**Sandblast cabinet on a stand**

**Who and why**
- For small garages, restorers and repair shops that strip rust, paint and scale from parts.
- They need to blast indoors, standing up, without dust in the room and without shovelling grit.

**Volume and cost**
- 3,000 a year.
- Works cost at most €250.
- Ships in no more than half its standing volume. The buyer puts it together with hand tools.

**Work**
- At least 200 litres of closed working space.
- Takes a part of 400 × 400 × 200 mm, and up to 40 kg.
- Clear view of the work, at least 500 × 220 mm, with light inside.
- Surfaces that grit makes dull, in the view and on the light, can be renewed without taking the cabinet apart.

**Grit**
- Runs on a 15 kg fill, used over and over without handling.
- Empties into a bucket 250 mm high.

**Air**
- Blasts at 5 bar on no more than 600 l/min of free air.
- Holds a 7 bar line.
- Trigger pull at most 35 N at 5 bar, since the user wears thick gloves.

**Size and mass**
- At most 1,100 wide, 700 deep and 1,600 mm high over all fittings, door shut, hoses off.
- At most 50 kg empty.

**Fits**
- Air supply: G1/4 male thread on the cabinet.
- Dust extraction: the user's workshop vacuum, 2 1/4 inch (57.2 mm) cuff.
- Mains outlet nearby, but no mains voltage in or on the cabinet.

**Environment**
- Dry workshop, level floor, sharp dust everywhere inside.

---

**What the brief comes down to**

Three loads matter: 40 kg of work on the floor of the chamber, 15 kg of grit below it, and 7 bar in the air path. I size the work floor for 500 N and the hopper for 180 N, which leaves some margin on both. Grit is the real enemy, so every joint needs a seal and every moving part belongs outside the chamber where possible.

**Moving the grit**

A pressure pot blasts faster, but it is a pressure vessel with its own valves and inspection, and it must be refilled. At €250 it is out. I let the gun suck grit from the hopper under the work: a fast air jet lowers the pressure in the gun's head, and spent grit falls back to where it is picked up.

The air limit sets the jet. A 3 mm bore is 7.1 mm²; at 6 bar absolute and about 11.8 l/min per mm² and bar it passes 500 l/min. A 3.5 mm jet would take 680. The nozzle is fired alumina with a 6 mm bore, twice the jet's.

**Where the door and window go**

The front carries two glove rings of 230 mm, centred 1,064 above the floor. Their tops reach 1,179 and the front ends at 1,190, so no window fits above them. The window goes in the roof, which slopes at 21 degrees toward the user.

A lifting roof would have to carry the glass and seal a joint that grit lands on. A side door leaves the roof bolted down. Its opening is 510 mm wide and 241 high at the front, rising to 437 at the rear. A sill stays below it, because the two right-hand legs bolt there. The price is a step of about 107 mm to lift the work over.

The shell is 860 × 560 mm, 370 high in front and 585 behind: 230 litres.

**A box that ships flat**

A welded cabinet seals well but ships at its full volume. I bolt it from panels with flanges of 25 and 30 mm. Foam tape 1.5 thick is squeezed to 1 mm in the laps, and sealer closes the corners. M5 screws pass through 6 mm holes, which take up the scatter of the bends.

The panels are 1.2 mm steel. There are about 3.1 m² of sheet; at 1.5 mm they would gain 7 kg and bring the cabinet to over 53 kg, past the 50 allowed. The angle legs, 55 × 55 mm, are 1.5. A shelf ties them together at 548 mm, and the hopper passes through its opening.

Coat and tape would leave each panel on its own, free to charge and give a shock. So one screw in each bolted joint of coated steel has bare spots, masked from the coat, under its head and nut. The floor frame lies between two tapes, where no head or nut touches it. Two stainless shims 1 mm thick are welded to it round one rim screw, with bare steel against them, and the tapes have holes for them. An earth screw at the rear takes two leads from the pack: one to the workshop's earth, and one inside with a clip for the work or gun. Contact from panel to panel is to be tested.

**Hopper and work floor**

The hopper's long walls stand at 62 degrees and its short ones at 47. The valleys between them are the flattest line, at 43 degrees. Short walls at 60 degrees would need 603 mm of height and put the mouth 165 mm above the floor, with no room for the bucket. As built, the mouth is at 397 and the open flap hangs to about 302.

Five folded crossbars carry a wire screen. All 500 N on the middle of one bar gives 500 × 476 / 4 = 59,500 N·mm, and 125 MPa in its lower edge. Soft steel yields at 140 or more. That is too thin a margin under a heavy part, so the bars are of S355MC steel: 355 / 125 = 2.8.

The pickup is a 14 mm pipe that slides in a 20 mm sleeve. The gap between them, about 100 mm², leads air down to the buried end, and one screw clamps both.

**The door and its latch**

A steel door with a raised inner panel would take two folded pans and welding. Blow-moulded HDPE gives both skins in one piece, 3 mm thick. The inner panel stands 18 mm proud into the doorway, stiffens the door and shields the seal. Foam 8 mm thick is squeezed to 5.5, or 31%. At about 8 kPa over 27,000 mm² it pushes back with some 220 N. Plastic would wear under a latch hook, so a steel liner takes the pull. The toggle latch goes 5 mm past dead centre, and the foam's own push keeps it shut. Slots in its base set the squeeze.

**Trigger and valve**

Air pressure helps to shut the valve, so it also loads the finger. At 5 bar the seat ring, at most 11.1 mm across, holds 48 N, and the spring adds 22 N. The stem pushes 13.5 mm from the trigger's pin, and the finger pulls about 40 mm from it: 70 × 13.5 / 40 = 24 N, plus the drag of the stem's seal.

**Seeing, breathing and light**

Toughened glass 5 mm thick lies under an acrylic cover. A film, 552 × 248 mm, sticks to its inside and peels off through the door. The lamp lies in a clear guard tube that is changed alone. A plug-in supply gives 12 V, and the lamp draws 0.67 A, so mains stays at the wall. The user's vacuum pulls at the left side; air enters at the rear behind a baffle that turns it down and keeps grit in.

**How the pieces are made**

There are 23 different sheet steel pieces. Press tools for each would not pay back at 3,000 a year, so they are laser cut and folded, nearly all with an inside radius of one thickness. Most are powder coated; the latch, liner and trigger are zinc plated.

Moulds go where shape earns them: the window frame, glove rings and dust port in PP, the switch box in ABS, the feet and caps in rubber. The gun body is die cast in aluminium, then drilled and tapped, with its valve seat milled. Stem, plug, nut and air inlet are turned brass; the jet is C45 steel. Glass, gloves, hoses, screen, lamp, electrics and fasteners are bought.

**Order of assembly**

1. The factory welds the small brackets, crossbars and shims, coats the steel but for the contact spots, wires the switch box and rivets the liner and hinge leaf to the door.
2. Fit rings, inlet and latch to the front panel, lamp to the rear, dust port to the left.
3. Tape and bolt front, roof, rear and left panel. Join the lamp's plug, screw on the box, add sill, hinge leaf and legs.
4. Bolt up the hopper with pickup and flap, and seal it.
5. Bolt floor and hopper under the shell, reaching in through the doorway and the open window. Seal the shell's corners.
6. Fit shelf, feet, window and film, then gun, hoses and gloves. Hang the door last.

**Check against the brief**

- Cost: not costed; the sum must be done against the €250 before release. Suction feed, folded sheet without press tools and bought standard parts serve it; the door valve, filter, leads and stronger work floor add to it.
- Half volume, hand tools: no pack is drawn yet. It must be laid out within 0.96 × 0.596 × 1.405 / 2 = 0.40 m³, then tested. The buyer screws, tapes, seals and clamps, joins the lamp's plug and solders nothing.
- Chamber: met, about 220 litres above the screen.
- Work size: met, through 510 × 241 mm at the lowest side.
- Work of 40 kg: not met on a small foot. The bars hold it in S355MC, but five of the screen's 2.5 mm wires between them would see 392 / 5 × 110 / 8 / 1.53 = about 700 MPa even with their ends held, and bend for good. The thin frame edge under the bars' ends is in doubt. The screen needs thicker wires and the frame a stiffer edge, worked out together with the bars for the full 500 N on a small foot. Both add mass: wires of 4 mm alone 1.6 × (16 / 6.25 − 1) = 2.5 kg.
- View: met, 552 × 248 mm through the film.
- Renewable surfaces: met. The film peels off, and the guard tube comes off the lamp once its two clips are undone and its end caps pulled.
- Grit, 15 kg: met for room. Ten litres stand about 190 mm above the throat, and the sleeve's top is at 246. Flow down the 43 degree valleys is to be tested.
- Bucket: met, 302 mm clear.
- Air use: met by calculation, 500 l/min.
- Line of 7 bar: the gun's wall at the valve thread sees 0.7 × 7 / 3 = 1.6 MPa, and cast A380 yields at about 160; tightness is to be tested.
- Trigger: about 24 N plus drag; to be tested.
- Size: met as modelled, about 960 mm wide with the power plug in, 596 deep and 1,405 high. Room for the door valve and filter is still to be found within the limits.
- Mass: met as modelled, about 46.3 kg. The stronger screen and frame, the door valve, the filter and the two leads must fit in the 3.7 kg left, which is to be checked.
- G1/4, vacuum cuff, no mains: met. The port tapers from 58 to 56.5 mm.
- Dust: not shown to stay out of the room, which needs the filter below. Trigger and valve stem move in the grit, and their wear is to be tested.

Weak spots: the step at the sill; no interlock on the door; dust control only as good as the user's vacuum; and two leads against static, which do nothing until the user connects them.

I accept none of these. Lifting 40 kg over the step can strain a back: either the sill must be lower, with the legs bolted to match, or the client who set the brief must agree that two people lift. Only the user can join the leads to the work and the workshop's earth, so the client must also agree to leave that to them. Neither answer is in yet. The pack must call for two people, and for both leads to be on before blasting. The others can hurt someone too, and must be cured:
- Opening the door must shut a valve in the gun's air line; its pressure loss is to be worked out.
- A fine filter must sit between dust port and vacuum, sized for the vacuum's flow and with an outlet for the same cuff. Once clogged it would let dust into the room, so how long it runs between cleanings is to be tested.

The model that follows has five things still to come: the stronger screen, the stiffer frame edge, the door valve, the filter and the two leads against static. All must be in, the cost summed, the pack laid out and tested, and the step and the use of the leads settled, before I release it.

design.py (build123d, millimetres) builds the pieces and their assembly, and ends with product, the parts list, where each made piece names the folder of its shop programs. Part 1 of 3:

FILE: design.py
"""Siphon blast cabinet of 220 litres on a stand: bolted sheet steel, side door, glove ports, gun and pickup."""
from collections import namedtuple
from math import acos, atan, copysign, cos, degrees, hypot, radians, sin, tan

from build123d import *


# ---- Sheet steel: but for the curls, every inside bend radius is one thickness
SHEET, HEAVY, STRIP = 1.2, 1.5, 2
BEND = 2 * SHEET  # what a square bend takes off a panel's edge
FLANGE, TOP_FLANGE = 25, 30
CLEAR = {4: 4.5, 5: 6, 6: 7.5}  # clearance holes; M5 and M6 take up the scatter of the bends
TAPE, TAPE_W, LAP, BEAD_R = 1.5, 20, 1, 5  # foam tape is squeezed to LAP in the bolted laps, and beads of sealer close the corners

# ---- Shell
HALF_W, HALF_D = 430, 280
FLOOR_Z, FRONT_Z, SILL_Z = 820, 1190, 932
SLOPE = 21
ROOF_L = 2 * HALF_D / cos(radians(SLOPE))
BUTT = HALF_D - FLANGE - 0.5  # what lies between the front and rear flanges ends here
FRONT, RIGHT = Plane.XZ.offset(HALF_D).location, Plane.YZ.offset(HALF_W).location  # outer faces: x to the right, y up, z outward
REAR, LEFT = Rot(Z=180) * FRONT, Rot(Z=180) * RIGHT
SIDES = [(FRONT, HALF_W), (RIGHT, HALF_D), (REAR, HALF_W), (LEFT, HALF_D)]
ROOF, ROOF_ROWS = Location((0, -HALF_D, FRONT_Z), (SLOPE, 0, 0)), (17, ROOF_L - 17)
BAFFLE_W, BAFFLE_H, BAFFLE_L, BAFFLE_FOOT = 100, 30, 300, 16
VENT_AT, VENT_D, VENT_LIP = (-280, 1290), 64, 2.5

# ---- Stand
LEG_W, LEG_Z, LEG_BOLT = 55, 900, 39
LEG_SLOT, LEG_ROWS, SHELF_ROW = 15, (845, 885), 534
FOOT_H, FOOT_SOLE, FOOT_WALL, FOOT_BEAD = 24, 11, 3, 3
SHELF_Z, SHELF_HOLE = 548, (350, 270)

# ---- Floor and hopper
FRAME_Z, FRAME_LIP, FRAME_HOLE, FRAME_PLAY, RIM_BOLT = FLOOR_Z - LAP, 8, (760, 476), 1, 14
BAR_W, BAR_H, BAR_L, BAR_TAB, BARS_X = 40, 25, 506, 18, range(-300, 301, 150)
SCREEN, MESH, WIRE, HOSE_NOTCH = (800, 500), 20, 2.5, (40, 100, -170)
SCREEN_Z = FRAME_Z + HEAVY
RIM_Z, RIM_W, RIM_D, RIM_OUT = FRAME_Z - LAP - 2 * SHEET, 390, 240, 36
MOUTH, THROAT_Z, MOUTH_Z, MOUTH_ROW = 42, 445, 397, 422  # MOUTH is half its width
STEEP, SHALLOW = (degrees(atan((RIM_Z - THROAT_Z) / (rim - MOUTH))) for rim in (RIM_D, RIM_W))
HOPPER_FRONT = Location((0, -MOUTH, THROAT_Z), (180 - STEEP, 0, 0))
HOPPER_SIDE = Rot(Z=90) * Location((0, -MOUTH, THROAT_Z), (180 - SHALLOW, 0, 0))
SEAM, SEAM_ROWS = 24, (50, 185, 320, 455)
BOTH_WAYS = [Rot(), Rot(Z=180)]

# ---- Dump flap
FLAP_HALF, FLAP_FRONT, FLAP_LIP, FLAP_AJAR = 48, 49, 7.5, 15
PAD, FLAP_Z = 5, MOUTH_Z - 3.5
KNUCKLE_L, KNUCKLE_R, EAR_R, WAVE_GAP = 38, 2.7, 8, 0.6  # wave washers make the flap and its lock stiff
EAR_X = KNUCKLE_L / 2 + WAVE_GAP + SHEET
FLAP_PIVOT = Vector(0, -FLAP_FRONT - KNUCKLE_R, 412)
TONGUE_W, TONGUE_END, LOCK_SPACER, LOCK_TURN = 10, 57, 5, 50
LOCK_L, LOCK_RAMP, LOCK_RISE = 54, 37, 3.5  # the handle's length; the ramp's end, in degrees from the jaw's middle, and its rise

# ---- Door
DOOR_IN, DOOR_OUT, DOOR_Z, DOOR_DROP = 435.5, 457, 910, 3
DOOR = RIGHT * Pos(Z=(DOOR_IN + DOOR_OUT) / 2 - HALF_W)
DOOR_WALL, DOOR_R, DOOR_DRAFT = 3, 5, 2  # hollow
PANEL_IN, PANEL_H, RECESSES, RECESS_DEEP, BLOW_HOLE = 32, 18, [(-180, -30), (30, 180)], 5, 8
TACKS, TACK_D = [(-105, 1080), (105, 1065), (105, 1165)], 14
SEAL_W, SEAL_T, SEAL_IN = 15, 8, 6  # foam strip, about 8 kPa when the door is shut
LINER_Z, LINER_LIP, LINER_W, LINER_ROWS = (919, 1178), 11, 23, (929, 1050, 1171)
HINGE_Z, HINGE_L, KNUCKLES, HINGE_PIN, LEAF_W = 925, 468, 9, 4, 30
HINGE_ROWS, HINGE_R, PIN_HEAD, PIN_LEAD = (946, 1088, 1230, 1372), HINGE_PIN / 2 + 0.3, (7, 1.5), 0.3
HINGE_AT = Vector(HALF_W + 2, HALF_D + HEAVY + HINGE_R, HINGE_Z)
LEAVES = REAR * Pos(-HINGE_AT.X, HINGE_Z, HEAVY)
RIVET, RIVET_HOLE, RIVET_Y = 4, 4.2, HALF_D - 12

# ---- Toggle latch, about its lever's pivot; heights are from the front panel
LATCH_X, LATCH_Z = 381, 1057
LATCH = FRONT * Pos(LATCH_X, LATCH_Z)
LATCH_PIN, PIVOT_H, THROW, HOOK_PIN_H = 4, 10.5, 16, 5.5  # shut, the line of pull passes 5 under the pivot: past dead centre, and about 6 N lift the tab
LEVER_W, LEVER_L, LEVER_PLAY, CHEEK_R, LATCH_BOLT = 24, 58, 0.5, 4.5, 24
HOOK_W, HOOK_H, HOOK_TIP = 19, 15.5, 13
DOOR_DRAW = -0.1  # degrees: over dead centre the latch draws the door 0.8 further into its seal

# ---- Window, on the roof
WINDOW_UP = 247
WINDOW = ROOF * Pos(0, WINDOW_UP)
WINDOW_OUT, WINDOW_IN, WINDOW_H, WINDOW_WALL = (652, 346), (556, 252), 15, 3
WINDOW_BOLTS = [(x, y) for x in (-246, -82, 82, 246) for y in (-162, 162)] + [(x, y) for x in (-315, 315) for y in (-97, 97)]
PANE, FILM, GLASS, ACRYLIC = (596, 294), 0.2, 5, 2
PANE_SEAL, PANE_GAP, PANE_ROOM, ROOF_HOLE = 5, 3.4, 2, 6  # room and wide holes for the scatter of glass and frame
STACK_H = PANE_GAP + GLASS + ACRYLIC

# ---- Glove ports and air inlet
PORTS = [(-173, 1064), (173, 1064)]
RING_D, RING_BORE, RING_H, RING_WALL, RING_PCD = 230, 180, 11, 2.5, 207
RING_BOLTS = [tuple(p.position)[:2] for p in PolarLocations(RING_PCD / 2, 6)]
SPIGOT_L, RING_SEAL, RING_GAP = 42, 2, 1.7
GROOVE_AT, GROOVE_W, GROOVE_DEEP = 28, 12, 1.5  # the clamp draws the cuff into a groove, behind the spigot's end bead
SPIGOT_D = RING_BORE + 2 * RING_WALL
GLOVE_T = 1.5
GLOVE_ROWS = [(95, -10, 86, 84, 20), (160, -58, 70, 66, 40), (220, -122, 54, 48, 45), (280, -174, 43, 33, 30), (345, -200, 52, 22, 12), (400, -208, 52, 17, 5)]  # depth, height, half sizes, droop
INLET_AT, INLET_HEX, INLET_HEX_H, INLET_THREAD = (346, 872), 22, 8, 16
INLET_ENDS, INLET_BORES, INLET_STEP, INLET_WASHER = (-33, 28), (6, 8), 8, 1.2
G14, G14_PITCH, G14_L, G14_SEAT = 13.157, 1.337, 12, 20  # ISO 228 G1/4: the stud's length and its flat seat

# ---- Gun: barrel along x, handle toward -y; it lies on its side on the screen
GUN_HALF, GUN_TURN = 14, 25
GUN = Location((-55, 140, SCREEN_Z + 2 * WIRE + GUN_HALF), (0, 0, GUN_TURN))
VALVE_Y, HANDLE_X, SUCTION_X, CROSS_X, CROSS_TOP = -26, -14, 73, 5, 14
NOSE_X, JET_X, VALVE_REAR, SEAT_X, VALVE_FRONT, HANDLE_END, SUCTION_END = 96, 62, -38, -5, 22, -112, -42
BARREL, VALVE = Rot(Y=90), Location((0, VALVE_Y, 0), (0, 90, 0))
HANDLE, SUCTION, CROSS = (Location((x, 0, 0), (-90, 0, 0)) for x in (HANDLE_X, SUCTION_X, CROSS_X))
NOSE_THREAD, NOSE_L, PLUG_THREAD, JET_THREAD, WASHER = 24, 11, 14, 8, 1.5
GUN_CORES = {"+X": [(BARREL, [(0, CROSS_X + 2), (2.7, CROSS_X + 2), (3.3, JET_X), (8.5, JET_X), (9.1, NOSE_X), (0, NOSE_X)])],
             "-X": [(VALVE, [(0, VALVE_REAR), (5.9, VALVE_REAR), (4.9, -4), (4.15, -2.5), (4, CROSS_X + 3.5), (3.1, CROSS_X + 7), (2.9, 18), (0, 18)])],  # its cone leads the stem's O-ring into the guide
             "+Y": [(CROSS, [(0, CROSS_TOP), (3.2, CROSS_TOP), (2.3, 2), (2, -8), (0, -8)])],
             "-Y": [(HANDLE, [(0, HANDLE_END), (5.6, HANDLE_END), (4, VALVE_Y), (0, VALVE_Y)]), (SUCTION, [(0, SUCTION_END), (5.2, SUCTION_END), (4.5, 0), (0, 0)])]}
STEM_D, STEM_END, VALVE_LIFT, VALVE_STOP, POPPET_X, STEM_RING_X, SPRING_X = 7, 28.5, 3, 3.8, -2, 17, (-23, -5.5)
SEAT_RING, STEM_RING, POPPET_LIP, THROAT = (5, 3), (4.5, 1.5), 8.6, 8.9  # the lip stands above the middle of the stretched seat ring, which keeps it captive
CHAMBER, SEAT_LEAD = 12.5, 20  # the seat is a cone of 20 degrees a side: it leads the ring in and bears all of it, clear of the throat's edge
SEAT_END = SEAT_X + (CHAMBER - THROAT) / 2 / tan(radians(SEAT_LEAD))
TRIGGER_AT, TRIGGER_PIN, TRIGGER_IN, TRIGGER_L = Vector(VALVE_FRONT, -12.5, 0), 3, 17.2, 68
TRIGGER_FREE, TRIGGER_TURN = -3.7, 11.4  # free play lets the valve seat; the grip, not the stem, stops a hard pull
Bore = namedtuple("Bore", "on start way d depth thread pitch thread_l", defaults=(0, 0, 0))
GUN_BORES = [Bore(VALVE, VALVE_REAR, 1, CHAMBER, SEAT_X - VALVE_REAR, PLUG_THREAD, 1.5, 18),  # valve chamber
             Bore(VALVE, VALVE_REAR, 1, THROAT, CROSS_X + 3 - VALVE_REAR),  # throat, wide enough for the stem's O-ring to pass the cross hole
             Bore(VALVE, VALVE_REAR, 1, STEM_D, VALVE_FRONT - VALVE_REAR + 1),  # stem guide
             Bore(CROSS, CROSS_TOP, -1, 7, 12, 8, 1, 10),  # port for a DIN 908 M8 x 1 plug
             Bore(CROSS, CROSS_TOP, -1, 5, 38),  # from the throat up to the barrel
             Bore(BARREL, JET_X, -1, 7, JET_X - CROSS_X - 2, JET_THREAD, 1, 14),
             Bore(HANDLE, HANDLE_END, 1, 11.8, 16, G14, G14_PITCH, 12.5),
             Bore(Pos(TRIGGER_AT), 8, -1, TRIGGER_PIN + 0.1, 18)]
JET_BORES, JET_STEP, JET_HEX = (3, 4), 18, 10  # a socket reaches the hexagon through the nose
NOZZLE_BORE, NOZZLE_D, NOZZLE_L, COLLAR_D, COLLAR_L = 6, 15, 35, 22, 6
NOZZLE_WASHER, NOZZLE_SEAT = 3, 2.5  # free and squeezed
NUT_D, NUT_L, NUT_WALL = 27.6, 21.5, 3
SPRING_D, SPRING_WIRE, SPRING_COILS, SPRING_FREE, PLUG_HEX, PLUG_HEAD = 8, 1, 8, 24.5, 18, 5  # 22 N shut the valve against the drag of the greased stem ring

# ---- Pickup, hoses, dust port and light
PICKUP = HOPPER_FRONT * Pos(0, 15, -SHEET) * Rot(Z=-12) * Rot(Y=180)
SLEEVE_D, SLEEVE_L, PIPE_D, PIPE_L, PIPE_START, PIPE_WALL, STRAP_AT, STRAP_W = 20, 270, 14, 290, -8, 1, 200, 20  # the further the pipe stands out, the richer the mix
PIPE_H, PICKUP_SCREW = PIPE_WALL + PIPE_D / 2, 16
PIPE_BEND, PIPE_R, PIPE_TAIL = 15, 56, 40  # its top is bent off the wall, to make room for the hose
PIPE_END = Pos(0, -PIPE_R, PIPE_L) * Rot(X=PIPE_BEND) * Pos(0, PIPE_R, PIPE_TAIL)
AIR_HOSE, GRIT_HOSE, TAIL_L = (8, 13), (13, 19), 20  # inside and outside
DUST_AT, DUST_D, DUST_BORE, DUST_TAPER, DUST_L, DUST_FLANGE, DUST_PCD, CAP_D, PLASTIC = (-60, 1170), 63.4, 58, 1.5, 35, 100, 84, 72, 2
LAMP_Z, LAMP_X, LAMP_D, LAMP_L, CLIP_HOLE = 1345, -80, 30, 430, 25
LAMP_CLIPS = (LAMP_X - 160, LAMP_X + 160)
LAMP_WALL, BULB_D, BULB_IN = 1.5, 16, 5  # the lamp lies in a capped clear tube, which takes the grit and is changed alone
BOX_AT, BOX, BOX_EARS, SWITCH_X, SOCKET_X = (-180, 1275), (90, 56, 46), 54, -24, 24  # deep enough for the wires to turn behind the switch's receptacles
SUPPLY, SUPPLY_PINS = Location((-120, 205, SHELF_Z + 31), (180, 0, -90)), (-9.3, 9.3)

# ---- Wiring
LAMP_AMPS, LAMP_LEAD, SUPPLY_LEAD = 0.67, 4.6, 3.5  # 8 W at 12 V, and the leads' diameters
SWITCH_TABS, TAB_END = (0, 7), -20  # push-on tabs 4.8 x 0.8, DIN 46244
SOCKET_TAGS, TAG_END = (0, -4, 4), -18.5  # solder tags: centre pin, sleeve, unused switch
GLAND_SEAL, GLAND_GRIP, SHEATH_END = (12, 22), 17, -18  # along the gland: the lamp lead's sheath ends inside the box
PAIR = Location((0, -21, 16), (0, 90, 0))  # the lamp's plug pair lies on the box's lower wall
BARREL_END, SUPPLY_TAIL = 24, Location((0, -50, 15.5), (90, 0, 0))  # where the lead leaves the plug and the supply
CORD_CLIP = LEFT * Pos(-220, 1180) * Rot(Z=150)  # it turns the supply's lead to the rear, away from the vacuum hose
CORD_BORE, CORD_BAND, CORD_W, CORD_BOLT = 3, 1.2, 10, 9.5  # a size tight, so that it grips


def roof_z(y):
    return FRONT_Z + (y + HALF_D) * tan(radians(SLOPE))


def spread(up, own, other):
    """Half the width of a hopper wall, `up` its slope from the throat."""
    return MOUTH + up * sin(radians(own)) / tan(radians(other))


def on(face, points):
    return [face * Pos(*p) for p in points]


# ---- Bolts: places on the outside of the sheet, with how far the head stands over them and the nut under them
Bolts = namedtuple("Bolts", "size length over under places")
TAB = RIGHT * Pos(Z=MOUTH - HALF_W)
BOLTS = {
    "roof": Bolts(5, 10, 0, 2 * SHEET + LAP, on(ROOF, [(x, y) for x in range(-387, 388, 129) for y in ROOF_ROWS])),
    "left": Bolts(5, 10, 0, 2 * SHEET + LAP, on(LEFT, [(HALF_D - 14, z) for z in (935, 1040, 1145)] + [(14 - HALF_D, z) for z in (935, 1075, 1215, 1355)] + [(-y, roof_z(y) - 15) for y in range(-210, 211, 140)])),
    "hinge": Bolts(5, 10, HEAVY, SHEET, on(REAR, [(20 - HINGE_AT.X, z) for z in HINGE_ROWS])),
    "seam": Bolts(5, 10, 0, 2 * SHEET, [way * p for way in BOTH_WAYS for p in on(HOPPER_SIDE, [(s * (spread(up, SHALLOW, STEEP) - 14), up) for s in (-1, 1) for up in SEAM_ROWS]) + on(TAB, [(y, MOUTH_ROW) for y in (13 - MOUTH, MOUTH - 13)])]),
    "lamp": Bolts(5, 10, 0, SHEET + STRIP, on(REAR, [(-x, LAMP_Z - CLIP_HOLE) for x in LAMP_CLIPS])),
    "earth": Bolts(5, 10, 0, SHEET, on(REAR, [(330, 865)])),  # on a spot masked from the coat: takes the M5 rings of the earth wire outside, and of the static lead to the work or gun inside; bare spots under head and nut of one screw in each joint bond the coated panels
    "legs": Bolts(6, 12, HEAVY, SHEET, [p for side, half in SIDES for p in on(side, [(s * (half + HEAVY - LEG_BOLT), z) for s in (-1, 1) for z in LEG_ROWS])]),
    "shelf": Bolts(6, 12, HEAVY, SHEET, [p for side, half in SIDES for p in on(side, [(s * (half + HEAVY - LEG_BOLT), SHELF_ROW) for s in (-1, 1)])]),
    "rim": Bolts(6, 16, FLOOR_Z - RIM_Z, SHEET, on(Location((0, 0, FLOOR_Z), (180, 0, 0)), [(x, s * (HALF_D - RIM_BOLT)) for s in (-1, 1) for x in BARS_X] + [(s * (HALF_W - RIM_BOLT), y) for s in (-1, 1) for y in (-190, 0, 190)])),  # one at each end of each crossbar
    "window": Bolts(4, 25, WINDOW_H, SHEET, on(WINDOW, WINDOW_BOLTS)),
    "rings": Bolts(4, 20, RING_GAP + RING_H, SHEET, [p for port in on(FRONT, PORTS) for p in on(port, RING_BOLTS)]),
    "latch": Bolts(4, 10, HEAVY, SHEET, on(LATCH, [(4, -LATCH_BOLT), (4, LATCH_BOLT)])),
    "dust": Bolts(4, 10, PLASTIC + 1, SHEET, [LEFT * Pos(*DUST_AT) * p for p in PolarLocations(DUST_PCD / 2, 4)]),
    "box": Bolts(4, 10, PLASTIC + 1, SHEET, on(LEFT * Pos(*BOX_AT), [(-BOX_EARS, 0), (BOX_EARS, 0)])),
    "cord": Bolts(4, 10, 2 * CORD_BAND, SHEET, on(CORD_CLIP, [(CORD_BOLT, 0)])),
}
BOND, SHIM = BOLTS["rim"].places[0], (14, 8)  # at this screw bare shims join the floor frame to the shell and the hopper
LINER_RIVETS = on(RIGHT, [(-RIVET_Y, z, DOOR_OUT + HEAVY - HALF_W) for z in LINER_ROWS])
LEAF_RIVETS = on(RIGHT, [(RIVET_Y, z, DOOR_OUT + HEAVY - HALF_W) for z in HINGE_ROWS])


# ---- Features. A blank hangs one thickness under its plane; a positive bend folds it down.
def setback(angle, t=SHEET):
    """From the sharp corner on a blank's upper face to where the bend begins."""
    return (2 * t if angle > 0 else t) * tan(radians(abs(angle) / 2))


def plate(outline, face=Pos(), t=SHEET, corners=(), r=0):
    """A flat of sheet; the listed corners are rounded."""
    with BuildSketch(Plane(face)) as flat:
        Polygon(*outline, align=None)
        if corners:
            fillet([flat.vertices().sort_by_distance(outline[k])[0] for k in corners], r)
    extrude(flat.sketch, -t)


def box(x0, x1, y0, y1):
    return [(x0, y0), (x1, y0), (x1, y1), (x0, y1)]


def mirrored(half):
    return half + [(-x, y) for x, y in reversed(half)]


def fold(a, b, angle, face=Pos(), t=SHEET, r=None):
    """A bend along the edge a-b, the blank on its left. Returns the plane beyond: origin mid-edge, x toward a, y outward."""
    a, b, r = Vector(a), Vector(b), r or t
    edge, centre = face * Plane((a + b) / 2, a - b, (0, 0, 1)).location, Pos(Z=-t - r if angle > 0 else r)
    with BuildSketch(Plane(edge * Pos(Z=-t / 2) * Rot(X=90))) as section:
        Rectangle((a - b).length, t)
    revolve(section.sketch, (edge * centre * Rot(Z=180 * (angle > 0))).x_axis, abs(angle))
    return edge * centre * Rot(X=-angle) * centre.inverse()


def flange(a, b, angle, width, face=Pos(), t=SHEET, trim=(0, 0), r=0):
    """A bend and the wall beyond it, `width` over all; its ends are cut back by `trim` at a and b, or rounded."""
    wall = fold(a, b, angle, face, t)
    half, flat = (Vector(a) - Vector(b)).length / 2, width - setback(abs(angle), t)
    plate([(-half, 0), (half, 0), (half - trim[0], flat), (trim[1] - half, flat)], wall, t, (2, 3) if r else (), r)
    return wall


def holes(places, d, frame=Pos(), reach=8):
    """Holes at places of the product, in a piece that stands at `frame`."""
    with Locations(*[frame.inverse() * p for p in places]):
        Cylinder(d / 2, 2 * reach, mode=Mode.SUBTRACT)


def bolt_holes(frame, *groups):
    for group in groups:
        holes(BOLTS[group].places, CLEAR[BOLTS[group].size], frame)


def cut_out(size, r, at=(0, 0), depth=10):
    with BuildSketch() as opening:
        with Locations(at):
            RectangleRounded(*size, r)
    extrude(opening.sketch, depth, both=True, mode=Mode.SUBTRACT)


def turn(profile, about=Pos(), mode=Mode.ADD):
    """Revolves (radius, height) points about the z axis of a place."""
    with BuildSketch(Plane(about * Rot(X=90))) as section:
        Polygon(*profile, align=None)
    revolve(section.sketch, about.z_axis, mode=mode)


def hexagon(flats, z0, z1, bore=0, mode=Mode.ADD):
    with BuildSketch(Plane.XY.offset(z0)) as section:
        RegularPolygon(flats / 2, 6, major_radius=False)
        if bore:
            Circle(bore / 2, mode=Mode.SUBTRACT)
    extrude(section.sketch, z1 - z0, mode=mode)


def block(size, r, z0, z1, draft=0, mode=Mode.ADD):
    """A rounded rectangle at z0 that narrows toward z1."""
    with BuildSketch(Plane.XY.offset(z0)) as section:
        RectangleRounded(*size, r)
    extrude(section.sketch, z1 - z0, taper=draft, mode=mode)


def grown(size, by):
    return size[0] + 2 * by, size[1] + 2 * by


def ring(outer, inner, length):
    with BuildPart() as piece:
        turn(box(inner / 2, outer / 2, 0, length))
    return piece.part


# ---- Shell
def upright(x0, x1, top, angle):
    """Front or rear panel: flanged all round, the top flange under the roof, the side flanges mitred to the roof's."""
    a, b, c, d = outline = box(x0 + BEND, x1 - BEND, FLOOR_Z + BEND, top - (SHEET + LAP) / cos(radians(SLOPE)) - setback(angle))
    mitre = (FLANGE - BEND) * tan(radians(angle / 2))
    plate(outline)
    flange(a, b, 90, FLANGE)
    flange(b, c, 90, FLANGE, trim=(0, mitre))
    flange(c, d, angle, TOP_FLANGE)
    flange(d, a, 90, FLANGE, trim=(mitre, 0))


def make_front_panel():
    with BuildPart() as panel:
        upright(SHEET + LAP - HALF_W, HALF_W, FRONT_Z, 90 - SLOPE)
        bolt_holes(FRONT, "roof", "left", "legs", "rim", "rings", "latch")
        holes(on(FRONT, PORTS), SPIGOT_D + 2, FRONT)
        holes(on(FRONT, [INLET_AT]), INLET_THREAD + 0.4, FRONT)
    return panel.part


def make_rear_panel():
    with BuildPart() as panel:
        upright(-HALF_W, HALF_W - SHEET - LAP, roof_z(HALF_D), 90 + SLOPE)
        bolt_holes(REAR, "roof", "left", "legs", "rim", "hinge", "lamp", "earth")
        holes(on(REAR, [VENT_AT]), VENT_D, REAR)
    return panel.part


def make_left_panel():
    edge, low = HALF_D - BEND, FLOOR_Z + BEND
    with BuildPart() as panel:
        plate([(-edge, low), (edge, low), (edge, roof_z(-edge) - BEND), (-edge, roof_z(edge) - BEND)])
        flange((-BUTT, low), (BUTT, low), 90, FLANGE)
        bolt_holes(LEFT, "left", "legs", "rim", "dust", "box", "cord")
        holes(on(LEFT, [DUST_AT]), DUST_BORE, LEFT)
        holes(on(LEFT, [BOX_AT]), 12.2, LEFT)  # M12 cable gland
    return panel.part


def make_sill():
    a, b, c, d = outline = box(-BUTT, BUTT, FLOOR_Z + BEND, SILL_Z - BEND)
    with BuildPart() as sill:
        plate(outline)
        flange(a, b, 90, FLANGE)
        flange(c, d, 90, FLANGE, r=3)
        bolt_holes(RIGHT, "legs", "rim")
    return sill.part


def make_roof():
    a, b, c, d = outline = box(SHEET + LAP + BEND - HALF_W, HALF_W - BEND, setback(90 - SLOPE), ROOF_L - setback(90 + SLOPE))
    front, rear = ((FLANGE - BEND) * tan(radians(45 + s * SLOPE / 2)) for s in (-1, 1))
    with BuildPart() as roof:
        plate(outline)
        flange(b, c, 90, FLANGE, trim=(front, rear))
        flange(d, a, 90, FLANGE, trim=(rear, front))
        bolt_holes(ROOF, "roof", "left")
        holes(BOLTS["window"].places, ROOF_HOLE, ROOF)
        cut_out(WINDOW_IN, 6, (0, WINDOW_UP))
    return roof.part


def make_roof_tape():
    with BuildPart() as tape:
        plate(box(SHEET + LAP + BEND - HALF_W, HALF_W - BEND, -TAPE_W / 2, TAPE_W / 2), t=TAPE)
        holes(BOLTS["roof"].places, 5, ROOF * Pos(Y=ROOF_ROWS[0]))
    return tape.part


def make_side_tape():
    """Under the left panel's front, top and rear edges."""
    with BuildPart() as tape:
        extrude(door_outline(-HALF_D, HALF_D, FLOOR_Z - 2, 0, 4, 1), TAPE)
        extrude(door_outline(-HALF_D, HALF_D, 0, 0, 4 + TAPE_W, 1), TAPE, mode=Mode.SUBTRACT)
        holes(BOLTS["left"].places, 5, RIGHT * Pos(Z=-2 * HALF_W))
    return tape.part


def beads(runs, room, sheets):
    """Sealer along straight runs, pressed into the gaps between the sheets and wiped off flush with their outside."""
    with BuildPart() as sealer:
        for a, b in runs:
            a, b = Vector(a), Vector(b)
            with Locations(Plane((a + b) / 2, z_dir=b - a)):
                Cylinder(BEAD_R, (b - a).length + 2 * BEAD_R)
        add(room, mode=Mode.INTERSECT)
        add(sheets, mode=Mode.SUBTRACT)
    return Compound([dab for dab in sealer.solids() if dab.volume > 50])


def make_shell_sealer(sheets):
    """Closes the mitres under the roof, the corners of the floor and the ends of the sill."""
    with BuildPart() as room:
        with BuildSketch(Plane.YZ):
            Polygon((-HALF_D, FRAME_Z - 0.1), (HALF_D, FRAME_Z - 0.1), (HALF_D, roof_z(HALF_D)), (-HALF_D, FRONT_Z), align=None)
        extrude(amount=HALF_W, both=True)
        offset(amount=-0.1, kind=Kind.INTERSECTION)
        chamfer(room.edges() - room.faces().sort_by(Axis.Z)[0].edges(), 1.8)
    runs, low = [], FLOOR_Z + SHEET
    for s in (-1, 1):
        y, mitre = s * HALF_D, FLANGE * tan(radians(45 + s * SLOPE / 2))
        runs.append(((HALF_W - 2, s * BUTT, low), (HALF_W - 2, s * BUTT, SILL_Z - BEAD_R)))
        for x in (HALF_W - 2, SHEET + LAP + 2 - HALF_W):
            runs += [((x, y, low), (x, s * BUTT, low)), ((x, y, roof_z(y) - 1), (x, s * BUTT, roof_z(y) - mitre - 1)), ((x, y - s * 4, roof_z(y - s * 4) - 2), (x, y - s * 9, roof_z(y - s * 9) - 2))]
    return beads(runs, room.part, sheets)


def hat(width, height, length, foot, t):
    """A channel with two feet, which stand on z = -height."""
    a, b, c, d = outline = box(2 * t - width / 2, width / 2 - 2 * t, -length / 2, length / 2)
    plate(outline, t=t)
    for edge in ((b, c), (d, a)):
        side = flange(*edge, 90, height - 2 * t, t=t)
        flange((length / 2, height - 4 * t), (-length / 2, height - 4 * t), -90, foot, side, t, r=3)


def make_baffle():
    """A channel over the vent, shut at the top and open at the bottom."""
    with BuildPart() as baffle:
        half, top = BAFFLE_W / 2, -BAFFLE_L / 2
        hat(BAFFLE_W, BAFFLE_H, BAFFLE_L, BAFFLE_FOOT, SHEET)
        lid = fold((BEND - half, top), (half - BEND, top), 90)
        plate(box(-half, half, 0, BAFFLE_H - BEND - 0.2), lid)
        for side in (Location((half, 0, 0), (0, 90, 0)), Location((SHEET - half, 0, 0), (0, 90, 0))):
            plate(box(BEND + 0.5, BAFFLE_H - BEND - 0.5, top - SHEET + 0.2, top), side)  # the sides reach up to the lid
    return baffle.part


# ---- Stand
def make_leg():
    a, b, c, d = outline = box(-LEG_W, -2 * HEAVY, FOOT_SOLE, LEG_Z)
    with BuildPart() as leg:
        plate(outline, t=HEAVY, corners=(0, 3), r=2)
        flange(b, c, 90, LEG_W, t=HEAVY, r=2)
        with BuildSketch(Plane.XY, Plane((0, 0, 0), (0, 0, 1), (-1, 0, 0))):
            with Locations(*[(-LEG_BOLT, z) for z in (*LEG_ROWS, SHELF_ROW)]):
                SlotOverall(LEG_SLOT, CLEAR[6])
        extrude(amount=2 * HEAVY, both=True, mode=Mode.SUBTRACT)
    return leg.part


def make_foot():
    def angle(z, out):
        """The leg's section, `out` larger all round."""
        with BuildSketch(Plane.XY.offset(z)) as section:
            Polygon((out, -out), (out, LEG_W + out), (-HEAVY - out, LEG_W + out), (-HEAVY - out, HEAVY + out), (-LEG_W - out, HEAVY + out), (-LEG_W - out, -out), align=None)
            fillet(section.vertices().sort_by_distance((out, -out))[0], 2 * HEAVY + out)
            fillet(section.vertices().sort_by_distance((-HEAVY - out, HEAVY + out))[0], HEAVY)
            if out > 0:
                fillet(section.vertices().group_by(Axis.X)[0] + section.vertices().group_by(Axis.Y)[-1], 2)
        return section.sketch

    with BuildPart() as foot:
        extrude(angle(0, FOOT_WALL), FOOT_H, taper=1.5)
        extrude(angle(0, FOOT_WALL + 1), FOOT_BEAD)
        extrude(angle(FOOT_SOLE, -0.1), FOOT_H, mode=Mode.SUBTRACT)
    return foot.part


def pan(depth, play=0):
    """A tray between the legs, its four edges folded down."""
    x, y = HALF_W - play - BEND, HALF_D - play - BEND
    outline = box(-x, x, -y, y)
    plate(outline)
    for k in range(4):
        flange(outline[k - 1], outline[k], 90, depth)


def make_shelf():
    with BuildPart() as shelf:
        pan(FLANGE + 2)
        bolt_holes(Pos(Z=SHELF_Z), "shelf")
        cut_out(SHELF_HOLE, 8)
    return shelf.part


# ---- Floor and hopper
def make_floor_frame():
    with BuildPart() as frame:
        pan(FRAME_LIP, FRAME_PLAY)
        bolt_holes(Pos(Z=FRAME_Z), "rim")
        cut_out(FRAME_HOLE, 8)
    return frame.part


def make_crossbar():
    x, y = BAR_W / 2 - 2 * HEAVY, BAR_L / 2 - BAR_TAB
    with BuildPart() as bar:
        plate(box(-x, x, -BAR_L / 2, BAR_L / 2), t=HEAVY, corners=range(4), r=3)
        for s in (-1, 1):
            flange((s * x, -s * y), (s * x, s * y), 90, BAR_H, t=HEAVY, trim=(14, 14), r=3)
    return bar.part


def make_rim_tape():
    with BuildPart() as tape:
        row = 2 * (HALF_W - RIM_BOLT), 2 * (HALF_D - RIM_BOLT)
        block(grown(row, TAPE_W / 2), 1, 0, TAPE)
        cut_out(grown(row, -TAPE_W / 2), 1)
        holes(BOLTS["rim"].places, 6, Pos(Z=FRAME_Z))
        holes([BOND], SHIM[0] + 1, Pos(Z=FRAME_Z))
    return tape.part


def make_screen():
    """Welded mesh: long wires below, short ones on top, with an open notch for the abrasive hose, so that it lifts out past it."""
    wires, (left, right, back) = [], HOSE_NOTCH
    for k, (way, across) in enumerate(((Vector(1, 0), Vector(0, 1)), (Vector(0, 1), Vector(1, 0)))):
        end, rows = SCREEN[k] / 2 + WIRE, SCREEN[1 - k] // 2
        for row in range(-rows, rows + 1, MESH):
            runs = [(-end, end)]
            if k == 0 and row < back:
                runs = [(-end, left), (right, end)]
            if k == 1 and left < row < right:
                runs = [(back, end)]
            wires += [Solid.make_cylinder(WIRE / 2, b - a, Plane(way * a + across * row + (0, 0, (k + 0.5) * WIRE), z_dir=way)) for a, b in runs]
    return Compound(wires)


def make_hopper_plate():
    """Front and rear: a rim, a tab for the mouth, and flanges that lie inside the side plates."""
    low, top = setback(STEEP - 90), (RIM_Z - THROAT_Z) / sin(radians(STEEP)) - setback(-STEEP)
    corner = degrees(acos(cos(radians(STEEP)) * cos(radians(SHALLOW))))
    inset = SHEET / sin(radians(SHALLOW)) + setback(corner) * hypot(1, spread(1, STEEP, SHALLOW) - MOUTH)
    start, end = ((spread(up, STEEP, SHALLOW) - inset, up) for up in (6, top - 2))
    tab, drop, wide = MOUTH - SHEET - BEND, THROAT_Z - MOUTH_Z - low, spread(top, STEEP, SHALLOW) - inset
    with BuildPart() as hopper:
        plate(mirrored([(tab, low), (tab, 3), start, end, (wide, top)]))
        flange(start, end, corner, SEAM, trim=(12, 9))
        flange((-end[0], end[1]), (-start[0], start[1]), corner, SEAM, trim=(9, 12))
        rim = fold((wide, top), (-wide, top), -STEEP)
        plate(box(-RIM_W - RIM_OUT, RIM_W + RIM_OUT, 0, RIM_OUT - setback(-STEEP)), rim, corners=range(4), r=2)
        mouth = fold((-tab, low), (tab, low), STEEP - 90)
        plate(box(-tab, tab, 0, drop), mouth)
        flange((tab, 3), (tab, drop), 90, SEAM - 2, mouth)
        flange((-tab, drop), (-tab, 3), 90, SEAM - 2, mouth)
        bolt_holes(HOPPER_FRONT, "seam", "rim")
    return hopper.part


def make_hopper_side():
    low, top = setback(SHALLOW - 90), (RIM_Z - THROAT_Z) / sin(radians(SHALLOW)) - setback(-SHALLOW)
    wide = RIM_D - 0.5
    with BuildPart() as hopper:
        plate(mirrored([(MOUTH, low), (wide, top)]))
        flange((wide, top), (-wide, top), -SHALLOW, RIM_OUT + setback(-SHALLOW))
        flange((-MOUTH, low), (MOUTH, low), SHALLOW - 90, THROAT_Z - MOUTH_Z + low)
        bolt_holes(HOPPER_SIDE, "seam", "rim")
    return hopper.part


def make_hopper_sealer(sheets):
    """Closes the bend reliefs at both ends of the hopper's corners, and the butts between its rims."""
    with BuildPart() as room:
        for z, x, y in ((MOUTH_Z, MOUTH, MOUTH), (THROAT_Z, MOUTH, MOUTH), (RIM_Z, RIM_W, RIM_D)):
            with BuildSketch(Plane.XY.offset(z)):
                Rectangle(2 * x - SHEET, 2 * y - SHEET)
        loft(ruled=True)
        block(grown((2 * RIM_W, 2 * RIM_D), RIM_OUT), 2, RIM_Z, FRAME_Z - SHEET)
    top, throat = Vector(RIM_W - 2, RIM_D - 1, RIM_Z), Vector(MOUTH - 2, MOUTH - 2, THROAT_Z)
    along = (top - throat).normalized() * BEAD_R
    runs = [(top, Vector(HALF_W - RIM_BOLT, RIM_D, RIM_Z)), (top, top - along), (throat, throat + 1.5 * along), (throat, throat - (0, 0, BEAD_R))]
    return beads([[(sx * p.X, sy * p.Y, p.Z) for p in run] for run in runs for sx in (-1, 1) for sy in (-1, 1)], room.part, sheets)


def make_pivot_bracket():
    half, reach = EAR_X - BEND, -FLAP_PIVOT.Y - MOUTH - BEND
    with BuildPart() as bracket:
        plate(box(-half, half, -EAR_R, EAR_R))
        for s in (-1, 1):
            ear = fold((s * half, -s * EAR_R), (s * half, s * EAR_R), -90)
            plate(box(-EAR_R, EAR_R, 0, reach + EAR_R), ear, corners=(2, 3), r=EAR_R - 0.5)
            holes(on(ear, [(0, reach)]), 5.5)
    return bracket.part


def make_dump_flap():
    x, front, rear, tongue = FLAP_HALF - BEND, BEND - FLAP_FRONT, FLAP_HALF - 2, TONGUE_W / 2
    lip, rise, half = FLAP_LIP - SHEET, FLAP_PIVOT.Z - FLAP_Z - SHEET, KNUCKLE_L / 2
    with BuildPart() as flap:
        plate(mirrored([(x, front), (x, rear), (tongue, rear), (tongue, TONGUE_END)]), corners=(3, 4), r=2)
        flange((x, front), (x, rear), -90, FLAP_LIP + SHEET)
        flange((-x, rear), (-x, front), -90, FLAP_LIP + SHEET)
        wall = fold((-x, front), (x, front), -90)
        plate(mirrored([(x, 0), (x, lip), (half, lip), (half, rise)]), wall)
        fold((half, rise), (-half, rise), 290, wall, r=KNUCKLE_R)
    return flap.part


def make_flap_pad():
    with BuildPart() as pad:
        block((2 * MOUTH + 7, 2 * MOUTH + 7), 3, 0, PAD)
    return pad.part


def make_flap_lock():
    """A hook, drawn shut about its stud: a long ramp leads its curved jaw under the flap's tongue."""
    half, seat = TONGUE_W / 2, FLAP_Z - SHEET - MOUTH_ROW
    jaw = hypot(seat, half)
    nose, chin = (Vector(0, -jaw - LOCK_RISE - more).rotate(Axis.Z, -LOCK_RAMP) for more in (0, 5))
    with BuildPart() as lock:
        with BuildSketch():
            with BuildLine():
                Polyline((half, seat), (half, -jaw + 6), (-8, -jaw + 6), (-8, 8), (20, 8), (20, -LOCK_L - 4), (half, -LOCK_L - 4), (-half, -jaw - 9), chin, nose)
                RadiusArc(nose, (-half, seat), -jaw)
                RadiusArc((-half, seat), (half, seat), -jaw)
            make_face()
            fillet(vertices().group_by(Axis.Y)[0] + vertices().group_by(Axis.Y)[-1], 3)
            fillet([vertices().sort_by_distance(tip)[0] for tip in (nose, chin)], 1.5)
            Circle(5.3 / 2, mode=Mode.SUBTRACT)
        extrude(amount=-STRIP)
        flange((20, -LOCK_L), (20, 20 - LOCK_L), -90, 20, t=STRIP, r=4)  # thumb tab
    return lock.part


# ---- Door
def door_outline(y0, y1, z0, drop, inset, r):
    y0, y1, z0, drop = y0 + inset, y1 - inset, z0 + inset, drop + inset / cos(radians(SLOPE))
    with BuildSketch() as outline:
        Polygon((y0, z0), (y1, z0), (y1, roof_z(y1) - drop), (y0, roof_z(y0) - drop), align=None)
        fillet(outline.vertices(), r)
    return outline.sketch


def door_slab(inset):
    """The door's outside, or with an inset the room in it; z = 0 is the parting. A raised panel reaches into the doorway: it stiffens the door and shields the seal."""
    half = (DOOR_OUT - DOOR_IN) / 2 - inset
    back, slant = -half - PANEL_H, inset * tan(radians(22.5))  # the panel's flanks slope at 45 degrees
    with BuildPart() as slab:
        extrude(door_outline(HEAVY - HALF_D, HALF_D, DOOR_Z, DOOR_DROP, inset, DOOR_R + 2 - inset), half, both=True, taper=DOOR_DRAFT)
        faces = slab.faces().sort_by(Axis.Z)
        fillet(faces[0].edges() + faces[-1].edges(), max(DOOR_R - inset, DOOR_WALL))
        extrude(door_outline(-HALF_D, HALF_D, SILL_Z - FLANGE, 0, PANEL_IN + slant, 30 - slant).moved(Pos(Z=-half)), -PANEL_H, taper=45)
        for y0, y1 in RECESSES:
            floor = door_outline(y0, y1, DOOR_Z + 105, 110, -slant, 25 + slant).moved(Pos(Z=back + RECESS_DEEP))
            extrude(floor, -RECESS_DEEP, taper=-45, mode=Mode.SUBTRACT)
        for at in TACKS:  # here the skins are pressed together
            deep, weld = half + inset - 2 * DOOR_WALL + inset, TACK_D / 2 + slant
            turn([(0, deep), (weld, deep), (weld + deep - back, back), (0, back)], Pos(*at), Mode.SUBTRACT)
    return slab.part


def make_door():
    with BuildPart() as door:
        add(door_slab(0))
        add(door_slab(DOOR_WALL), mode=Mode.SUBTRACT)
        with BuildSketch():  # the trimmed neck, which flares inward
            with Locations((0, DOOR_Z - 1)):
                Rectangle(BLOW_HOLE / 2 + DOOR_WALL, DOOR_WALL + 2, align=Align.MIN)
            with Locations((BLOW_HOLE / 2 + DOOR_WALL, DOOR_Z)):
                Ellipse(DOOR_WALL, DOOR_WALL + 0.2, mode=Mode.SUBTRACT)
        revolve(axis=Axis.Y, mode=Mode.SUBTRACT)
        holes(LINER_RIVETS + LEAF_RIVETS, RIVET_HOLE, DOOR)
    return door.part


def make_door_seal():
    edges = -HALF_D, HALF_D, SILL_Z - FLANGE + 2, 0
    with BuildPart() as seal:
        extrude(door_outline(*edges, SEAL_IN, 5), SEAL_T)
        extrude(door_outline(*edges, SEAL_IN + SEAL_W, 3), SEAL_T, mode=Mode.SUBTRACT)
    return seal.part


def make_door_liner():
    a, b, c, d = outline = box(DOOR_IN + 2 * HEAVY, DOOR_OUT - HEAVY, *LINER_Z)
    with BuildPart() as liner:
        plate(outline, t=HEAVY)
        flange(b, c, 90, LINER_W, t=HEAVY, r=2)
        flange(d, a, -90, LINER_LIP + HEAVY, t=HEAVY, r=2)  # the lip that the latch pulls on
        holes(LINER_RIVETS, RIVET_HOLE + 0.1, FRONT)
    return liner.part


def leaf(side, width):
    """A hinge leaf toward side x, with every other knuckle; the pin runs along y."""
    pitch, notch, play = HINGE_L / KNUCKLES, HINGE_R + HEAVY + 0.5, 0.5 * (side < 0)
    plate(box(*sorted((side * notch, side * width)), 0, HINGE_L), t=HEAVY)
    for k in range(side < 0, KNUCKLES, 2):
        y0, y1 = k * pitch + play, (k + 1) * pitch - play
        plate(box(*sorted((0, side * notch)), y0, y1), t=HEAVY)
        fold(*[(0, y1), (0, y0)][::side], -280, t=HEAVY, r=HINGE_R)


def make_fixed_leaf():
    with BuildPart() as hinge:
        leaf(1, LEAF_W)
        bolt_holes(LEAVES, "hinge")
    return hinge.part


def make_door_leaf():
    width = DOOR_OUT - HEAVY - HINGE_AT.X
    with BuildPart() as hinge:
        leaf(-1, width)
        flange((-width, HINGE_L), (-width, 0), 90, 22, t=HEAVY, r=3)
        holes(LEAF_RIVETS, RIVET_HOLE + 0.1, LEAVES)
    return hinge.part


def make_hinge_pin():
    with BuildPart() as pin:
        turn([(0, 0), (HINGE_PIN / 2 - PIN_LEAD, 0), (HINGE_PIN / 2, PIN_LEAD), (HINGE_PIN / 2, HINGE_L), (0, HINGE_L)])
        turn(box(0, PIN_HEAD[0] / 2, HINGE_L, HINGE_L + PIN_HEAD[1]))
    return pin.part


def make_latch_base():
    arm, edge = LEVER_W / 2 + LEVER_PLAY + 2 * HEAVY, LATCH_BOLT + 7.5
    half = [(9, arm), (-21, arm), (-21, edge), (17, edge)]
    with BuildPart() as base:
        with BuildSketch():
            Polygon(*half, *[(x, -y) for x, y in reversed(half)], align=None)
            fillet(vertices().group_by(Axis.X)[-1], 14)
            fillet(vertices().group_by(Axis.X)[0], 8)
            with Locations((0, -LATCH_BOLT), (0, LATCH_BOLT)):  # these set the squeeze of the door's seal
                SlotOverall(17, CLEAR[4], mode=Mode.SUBTRACT)
        extrude(amount=-HEAVY)
        for s in (-1, 1):
            ear = fold((-7 * s, s * arm), (7 * s, s * arm), -90, t=HEAVY)
            plate(box(-7, 7, 0, PIVOT_H + CHEEK_R - 2 * HEAVY), ear, HEAVY, (2, 3), 6)
            holes(on(ear, [(0, PIVOT_H - 2 * HEAVY)]), LATCH_PIN + 0.2)
    return base.part


def make_latch_lever():
    half, nose, top = LEVER_W / 2 - 2 * HEAVY, -THROW - 8, PIVOT_H + CHEEK_R - 2 * HEAVY
    cheek = [(-LEVER_L + 2, 0), (nose, 0), (nose + 2, -2), (-10, -2), (-3, top - 2 * CHEEK_R), (CHEEK_R, top - 2 * CHEEK_R), (CHEEK_R, top), (nose, top), (-LEVER_L + 2, 5)]
    middle = (cheek[0][0] + nose) / 2
    with BuildPart() as lever:
        plate(box(-LEVER_L, nose, -half, half), t=HEAVY)
        for s in (-1, 1):
            wall = fold(*[(nose, s * half), (cheek[0][0], s * half)][::s], -90, t=HEAVY)
            plate([(s * (x - middle), y) for x, y in cheek], wall, HEAVY, (5, 6), CHEEK_R - 0.5)
            holes(on(wall, [(-s * middle, PIVOT_H - 2 * HEAVY), (-s * (THROW + middle), HOOK_PIN_H - 2 * HEAVY)]), LATCH_PIN + 0.2, reach=2)
        tab = fold((-LEVER_L, half), (-LEVER_L, -half), -40, t=HEAVY)
        plate(mirrored([(half, 0), (LEVER_W / 2, 3), (LEVER_W / 2, 14)]), tab, HEAVY, (2, 3), 3)  # thumb tab
    return lever.part


def make_latch_hook():
    eye, half = LATCH_PIN / 2 + 0.15, HOOK_W / 2
    drop = HOOK_H - 2 * STRIP - HOOK_PIN_H
    neck = drop / sin(radians(45)) + STRIP - eye
    a, b, c, d = outline = box(drop - THROW + (STRIP - eye) / sin(radians(45)), DOOR_IN + HEAVY - STRIP - LATCH_X, -half, half)
    with BuildPart() as hook:
        plate(outline, t=STRIP)
        flange(b, c, 90, HOOK_TIP, t=STRIP, r=2)
        wall = fold(d, a, 45, t=STRIP)
        plate(box(-half, half, 0, neck), wall, STRIP)
        fold((half, neck), (-half, neck), 270, wall, STRIP, eye)
    return hook.part


# ---- Window and glove ports
def make_window_frame():
    under = WINDOW_H - WINDOW_WALL
    with BuildPart() as frame:
        block(WINDOW_OUT, 16, 0, WINDOW_H, 4)
        fillet(frame.faces().sort_by(Axis.Z)[-1].edges(), 3.5)
        block(grown(WINDOW_OUT, -WINDOW_WALL), 16 - WINDOW_WALL, 0, under, 4, Mode.SUBTRACT)
        fillet(frame.faces().filter_by(Axis.Z).sort_by(Axis.Z)[-2].edges(), 1)
        block(grown(PANE, PANE_ROOM + 2.2), 4, under, 0, 1)  # the fence round the panes
        block(grown(PANE, PANE_ROOM), 2, 0, under, 1, Mode.SUBTRACT)
        block(grown(WINDOW_IN, WINDOW_WALL + 0.5), 8, under, STACK_H, 2)  # the lip that presses them
        block(grown(WINDOW_IN, 0.5), 5, WINDOW_H, STACK_H, 5, Mode.SUBTRACT)
        for at in WINDOW_BOLTS:
            turn([(0, 0), (4.5, 0), (4.8, under), (0, under)], Pos(*at))
            turn([(0, 0), (2.5, 0), (CLEAR[4] / 2, WINDOW_H), (0, WINDOW_H)], Pos(*at), Mode.SUBTRACT)
    return frame.part


def make_window_gasket():
    with BuildPart() as gasket:
        block(grown(PANE, PANE_ROOM - 3), 2, 0, PANE_SEAL)
        cut_out(grown(PANE, PANE_ROOM - 3 - SEAL_W), 2)
    return gasket.part


def make_edge_tape():
    """Foam tape 3 x 8 round the edge of the panes: it centres them in the frame's fence."""
    with BuildPart() as tape:
        block(grown(PANE, PANE_ROOM), 2, 0, 8)
        cut_out(grown(PANE, PANE_ROOM - 3), 2)
    return tape.part


def make_pane(t, size=PANE):
    with BuildPart() as pane:
        block(size, 3, 0, t)
    return pane.part


def make_guard_film():
    """Smaller than the roof's opening: it sticks to the glass from inside, and is peeled off through the door."""
    return make_pane(FILM, grown(WINDOW_IN, -2))


def make_cover_pane():
    return make_pane(ACRYLIC)


def groove(r):
    """Radius and depth behind the panel."""
    near, far = GROOVE_AT - GROOVE_W / 2, GROOVE_AT + GROOVE_W / 2
    return [(r, near - GROOVE_DEEP), (r - GROOVE_DEEP, near), (r - GROOVE_DEEP, far), (r, far + GROOVE_DEEP)]

def make_glove_ring():
    r, bore, under = RING_D / 2, RING_BORE / 2, RING_H - RING_WALL
    with BuildPart() as port:
        with BuildSketch(Plane.XZ):
            Polygon((bore + 0.2, RING_H), (r - 0.5, RING_H), (r, 0), (r - RING_WALL, 0), (r - RING_WALL - 0.4, under), (bore + RING_WALL + 0.2, under),
                    (bore + RING_WALL, 0), *[(x, -y - RING_GAP) for x, y in groove(SPIGOT_D / 2 - 0.25)], (bore + RING_WALL - 0.4, -SPIGOT_L), (bore - 1.8, -SPIGOT_L), align=None)
            fillet(vertices().group_by(Axis.Y)[-1], 4)
            fillet(vertices().filter_by_position(Axis.Y, under - 0.1, under + 0.1), 1.5)
        revolve(axis=Axis.Z)
        for at in RING_BOLTS:
            turn([(0, 0), (4.3, 0), (4.5, under), (0, under)], Pos(*at))
            turn([(0, 0), (2.45, 0), (CLEAR[4] / 2, RING_H), (0, RING_H)], Pos(*at), Mode.SUBTRACT)
    return port.part


def make_seal_ring():
    with BuildPart() as seal:
        turn(box(SPIGOT_D / 2, RING_D / 2, 0, RING_SEAL))
        holes(on(Pos(), RING_BOLTS), CLEAR[4])
    return seal.part


def make_glove(side):
    """Sleeve and hand as they hang from a port; y runs inward, the thumb lies toward side x."""
    cuff, knuckles = SPIGOT_L - RING_GAP, GLOVE_ROWS[-1]

    def skin(inset, mode):
        r = SPIGOT_D / 2 + GLOVE_T - 0.4 - inset
        with BuildSketch(Plane.XZ.offset(-cuff)) as mouth:
            Circle(r)
        sections = [mouth.sketch]
        for y, z, wide, high, droop in GLOVE_ROWS:
            with BuildSketch(Plane(Location((0, y - inset * (y == knuckles[0]), z), (90 - droop, 0, 0)))) as section:
                Ellipse(wide - inset, high - inset)
            sections.append(section.sketch)
        loft(sections, mode=mode)
        turn([(0, 14), (r, 14), *groove(r), (r, cuff), (0, cuff)], Rot(X=-90), mode)

    def finger(root, way, length):
        with Locations(Plane(root, z_dir=way)):
            Cylinder(11, length, align=(Align.CENTER, Align.CENTER, Align.MIN))
            with Locations((0, 0, length)):
                Sphere(11)

    with BuildPart() as glove:
        skin(0, Mode.ADD)
        for x, length in ((35, 75), (11.7, 85), (-11.7, 78), (-35, 60)):
            finger((side * x, knuckles[0] - 5, knuckles[1]), (side * x / 400, 1, -0.15), length)
        finger((side * 30, knuckles[0] - 75, knuckles[1] + 18), (side * 0.6, 0.8, 0.25), 70)
        skin(GLOVE_T, Mode.SUBTRACT)
    return glove.part


# ---- Air inlet
def barb(z, r=AIR_HOSE[0] / 2):
    """A hose tail with three barbs that runs down from z."""
    return [(r, z)] + [p for k in (4, 10, 16) for p in ((r, z - k), (r + 0.5, z - k - 0.6), (r + 0.5, z - k - 1), (r, z - k - 4))] + [(r, z - 22)]


def stepped_bore(ends, bores, step):
    """Drilled from both ends; the larger drill, from the second end, stops at `step`."""
    (small, large), point = (d / 2 for d in bores), copysign(tan(radians(31)), ends[0] - ends[1])
    turn([(0, ends[0]), (small, ends[0]), (small, step + (large - small) * point), (large, step), (large, ends[1]), (0, ends[1])], mode=Mode.SUBTRACT)


INLET_SEAT = INLET_ENDS[1] - G14_L
INLET_OUT = [(5.6, INLET_ENDS[1]), (G14 / 2, INLET_ENDS[1] - 1), (G14 / 2, INLET_SEAT + 2.5), (5.6, INLET_SEAT + 2.5), (5.6, INLET_SEAT), (G14_SEAT / 2, INLET_SEAT), (G14_SEAT / 2, INLET_HEX_H)]
INLET_IN = [(INLET_THREAD / 2, 0), (INLET_THREAD / 2, -1), (6.9, -1), (6.9, -3), (INLET_THREAD / 2, -3), (INLET_THREAD / 2, -10), (7, -11), *barb(-11)]


def make_air_inlet():
    """A bulkhead fitting: G1/4 male outside, a collar that centres it in the panel, and a tail for an 8 mm hose inside."""
    with BuildPart() as inlet:
        hexagon(INLET_HEX, 0, INLET_HEX_H)
        turn([(0, INLET_ENDS[1]), *INLET_OUT, *INLET_IN, (0, INLET_ENDS[0])])
        stepped_bore(INLET_ENDS, INLET_BORES, INLET_STEP)
    return inlet.part


def gun_casting():
    """The body's outside, before cores and drills."""
    neck = NOSE_X - NOSE_L
    with BuildPart() as body:
        with BuildSketch() as grip:
            Polygon((5, -42), (-32, -42), (-40, -100), (5, -100), align=None)
            fillet(grip.vertices(), 7)
        extrude(amount=GUN_HALF, both=True, taper=2)
        for s in (-1, 1):
            with BuildSketch(Plane.XY.offset(s * GUN_HALF)):
                add(grip.sketch)
                offset(amount=-3.5)
            extrude(amount=s * (2 - GUN_HALF), taper=3, mode=Mode.SUBTRACT)
        fillet(body.edges().filter_by(lambda edge: abs(abs(edge.center().Z) - 2) < 0.01), 1)
        with BuildSketch():
            Polygon((0, 0), (-24, -20), (-27, -44), (2, -44), (14, VALVE_Y), (18, -19), (22, TRIGGER_AT.Y), (40, TRIGGER_AT.Y), (54, 0), align=None)  # its lower edge stops the trigger
        extrude(amount=2, both=True)
        turn([(0, -1.5), (4.5, -1), (7.2, 3), (7.5, 54), (GUN_HALF, 63), (GUN_HALF, neck - 2), (NOSE_THREAD / 2, neck), (NOSE_THREAD / 2, NOSE_X), (0, NOSE_X)], BARREL)
        turn([(0, VALVE_REAR), (10, VALVE_REAR), (10, -2), (6.8, 4), (6.8, VALVE_FRONT - 1), (5.5, VALVE_FRONT), (0, VALVE_FRONT)], VALVE)
        turn([(0, HANDLE_END), (10.5, HANDLE_END), (10.5, -98), (8.5, -92), (7.8, VALVE_Y), (0, VALVE_Y)], HANDLE)
        turn([(0, SUCTION_END), (6.5, SUCTION_END), (PIPE_D / 2 + 0.4, SUCTION_END + 3), (PIPE_D / 2, SUCTION_END + 4), (PIPE_D / 2, -19), (8, -17), (8, 0), (0, 0)], SUCTION)
        turn([(0, VALVE_Y), (4.5, VALVE_Y), (4.5, -5), (6.8, 1), (6.8, CROSS_TOP), (0, CROSS_TOP)], CROSS)
        turn([(0, -8), (3.8, -8), (4.2, 0), (3.8, 8), (0, 8)], Pos(TRIGGER_AT))
    return body.part


def make_gun_body():
    with BuildPart() as body:
        add(gun_casting())
        for slide in GUN_CORES.values():
            for about, profile in slide:
                turn(profile, about, Mode.SUBTRACT)
        for b in GUN_BORES:
            r, end = b.d / 2, b.start + b.way * b.depth
            turn([(0, b.start), (r, b.start), (r, end), (0, end + b.way * r * tan(radians(31)))], b.on, Mode.SUBTRACT)
            if b.thread:
                turn(box(0, b.thread / 2, b.start, b.start + b.way * b.thread_l), b.on, Mode.SUBTRACT)
        turn([(0, SEAT_X), (CHAMBER / 2, SEAT_X), (THROAT / 2, SEAT_END), (0, SEAT_END)], VALVE, Mode.SUBTRACT)  # valve seat
    return body.part
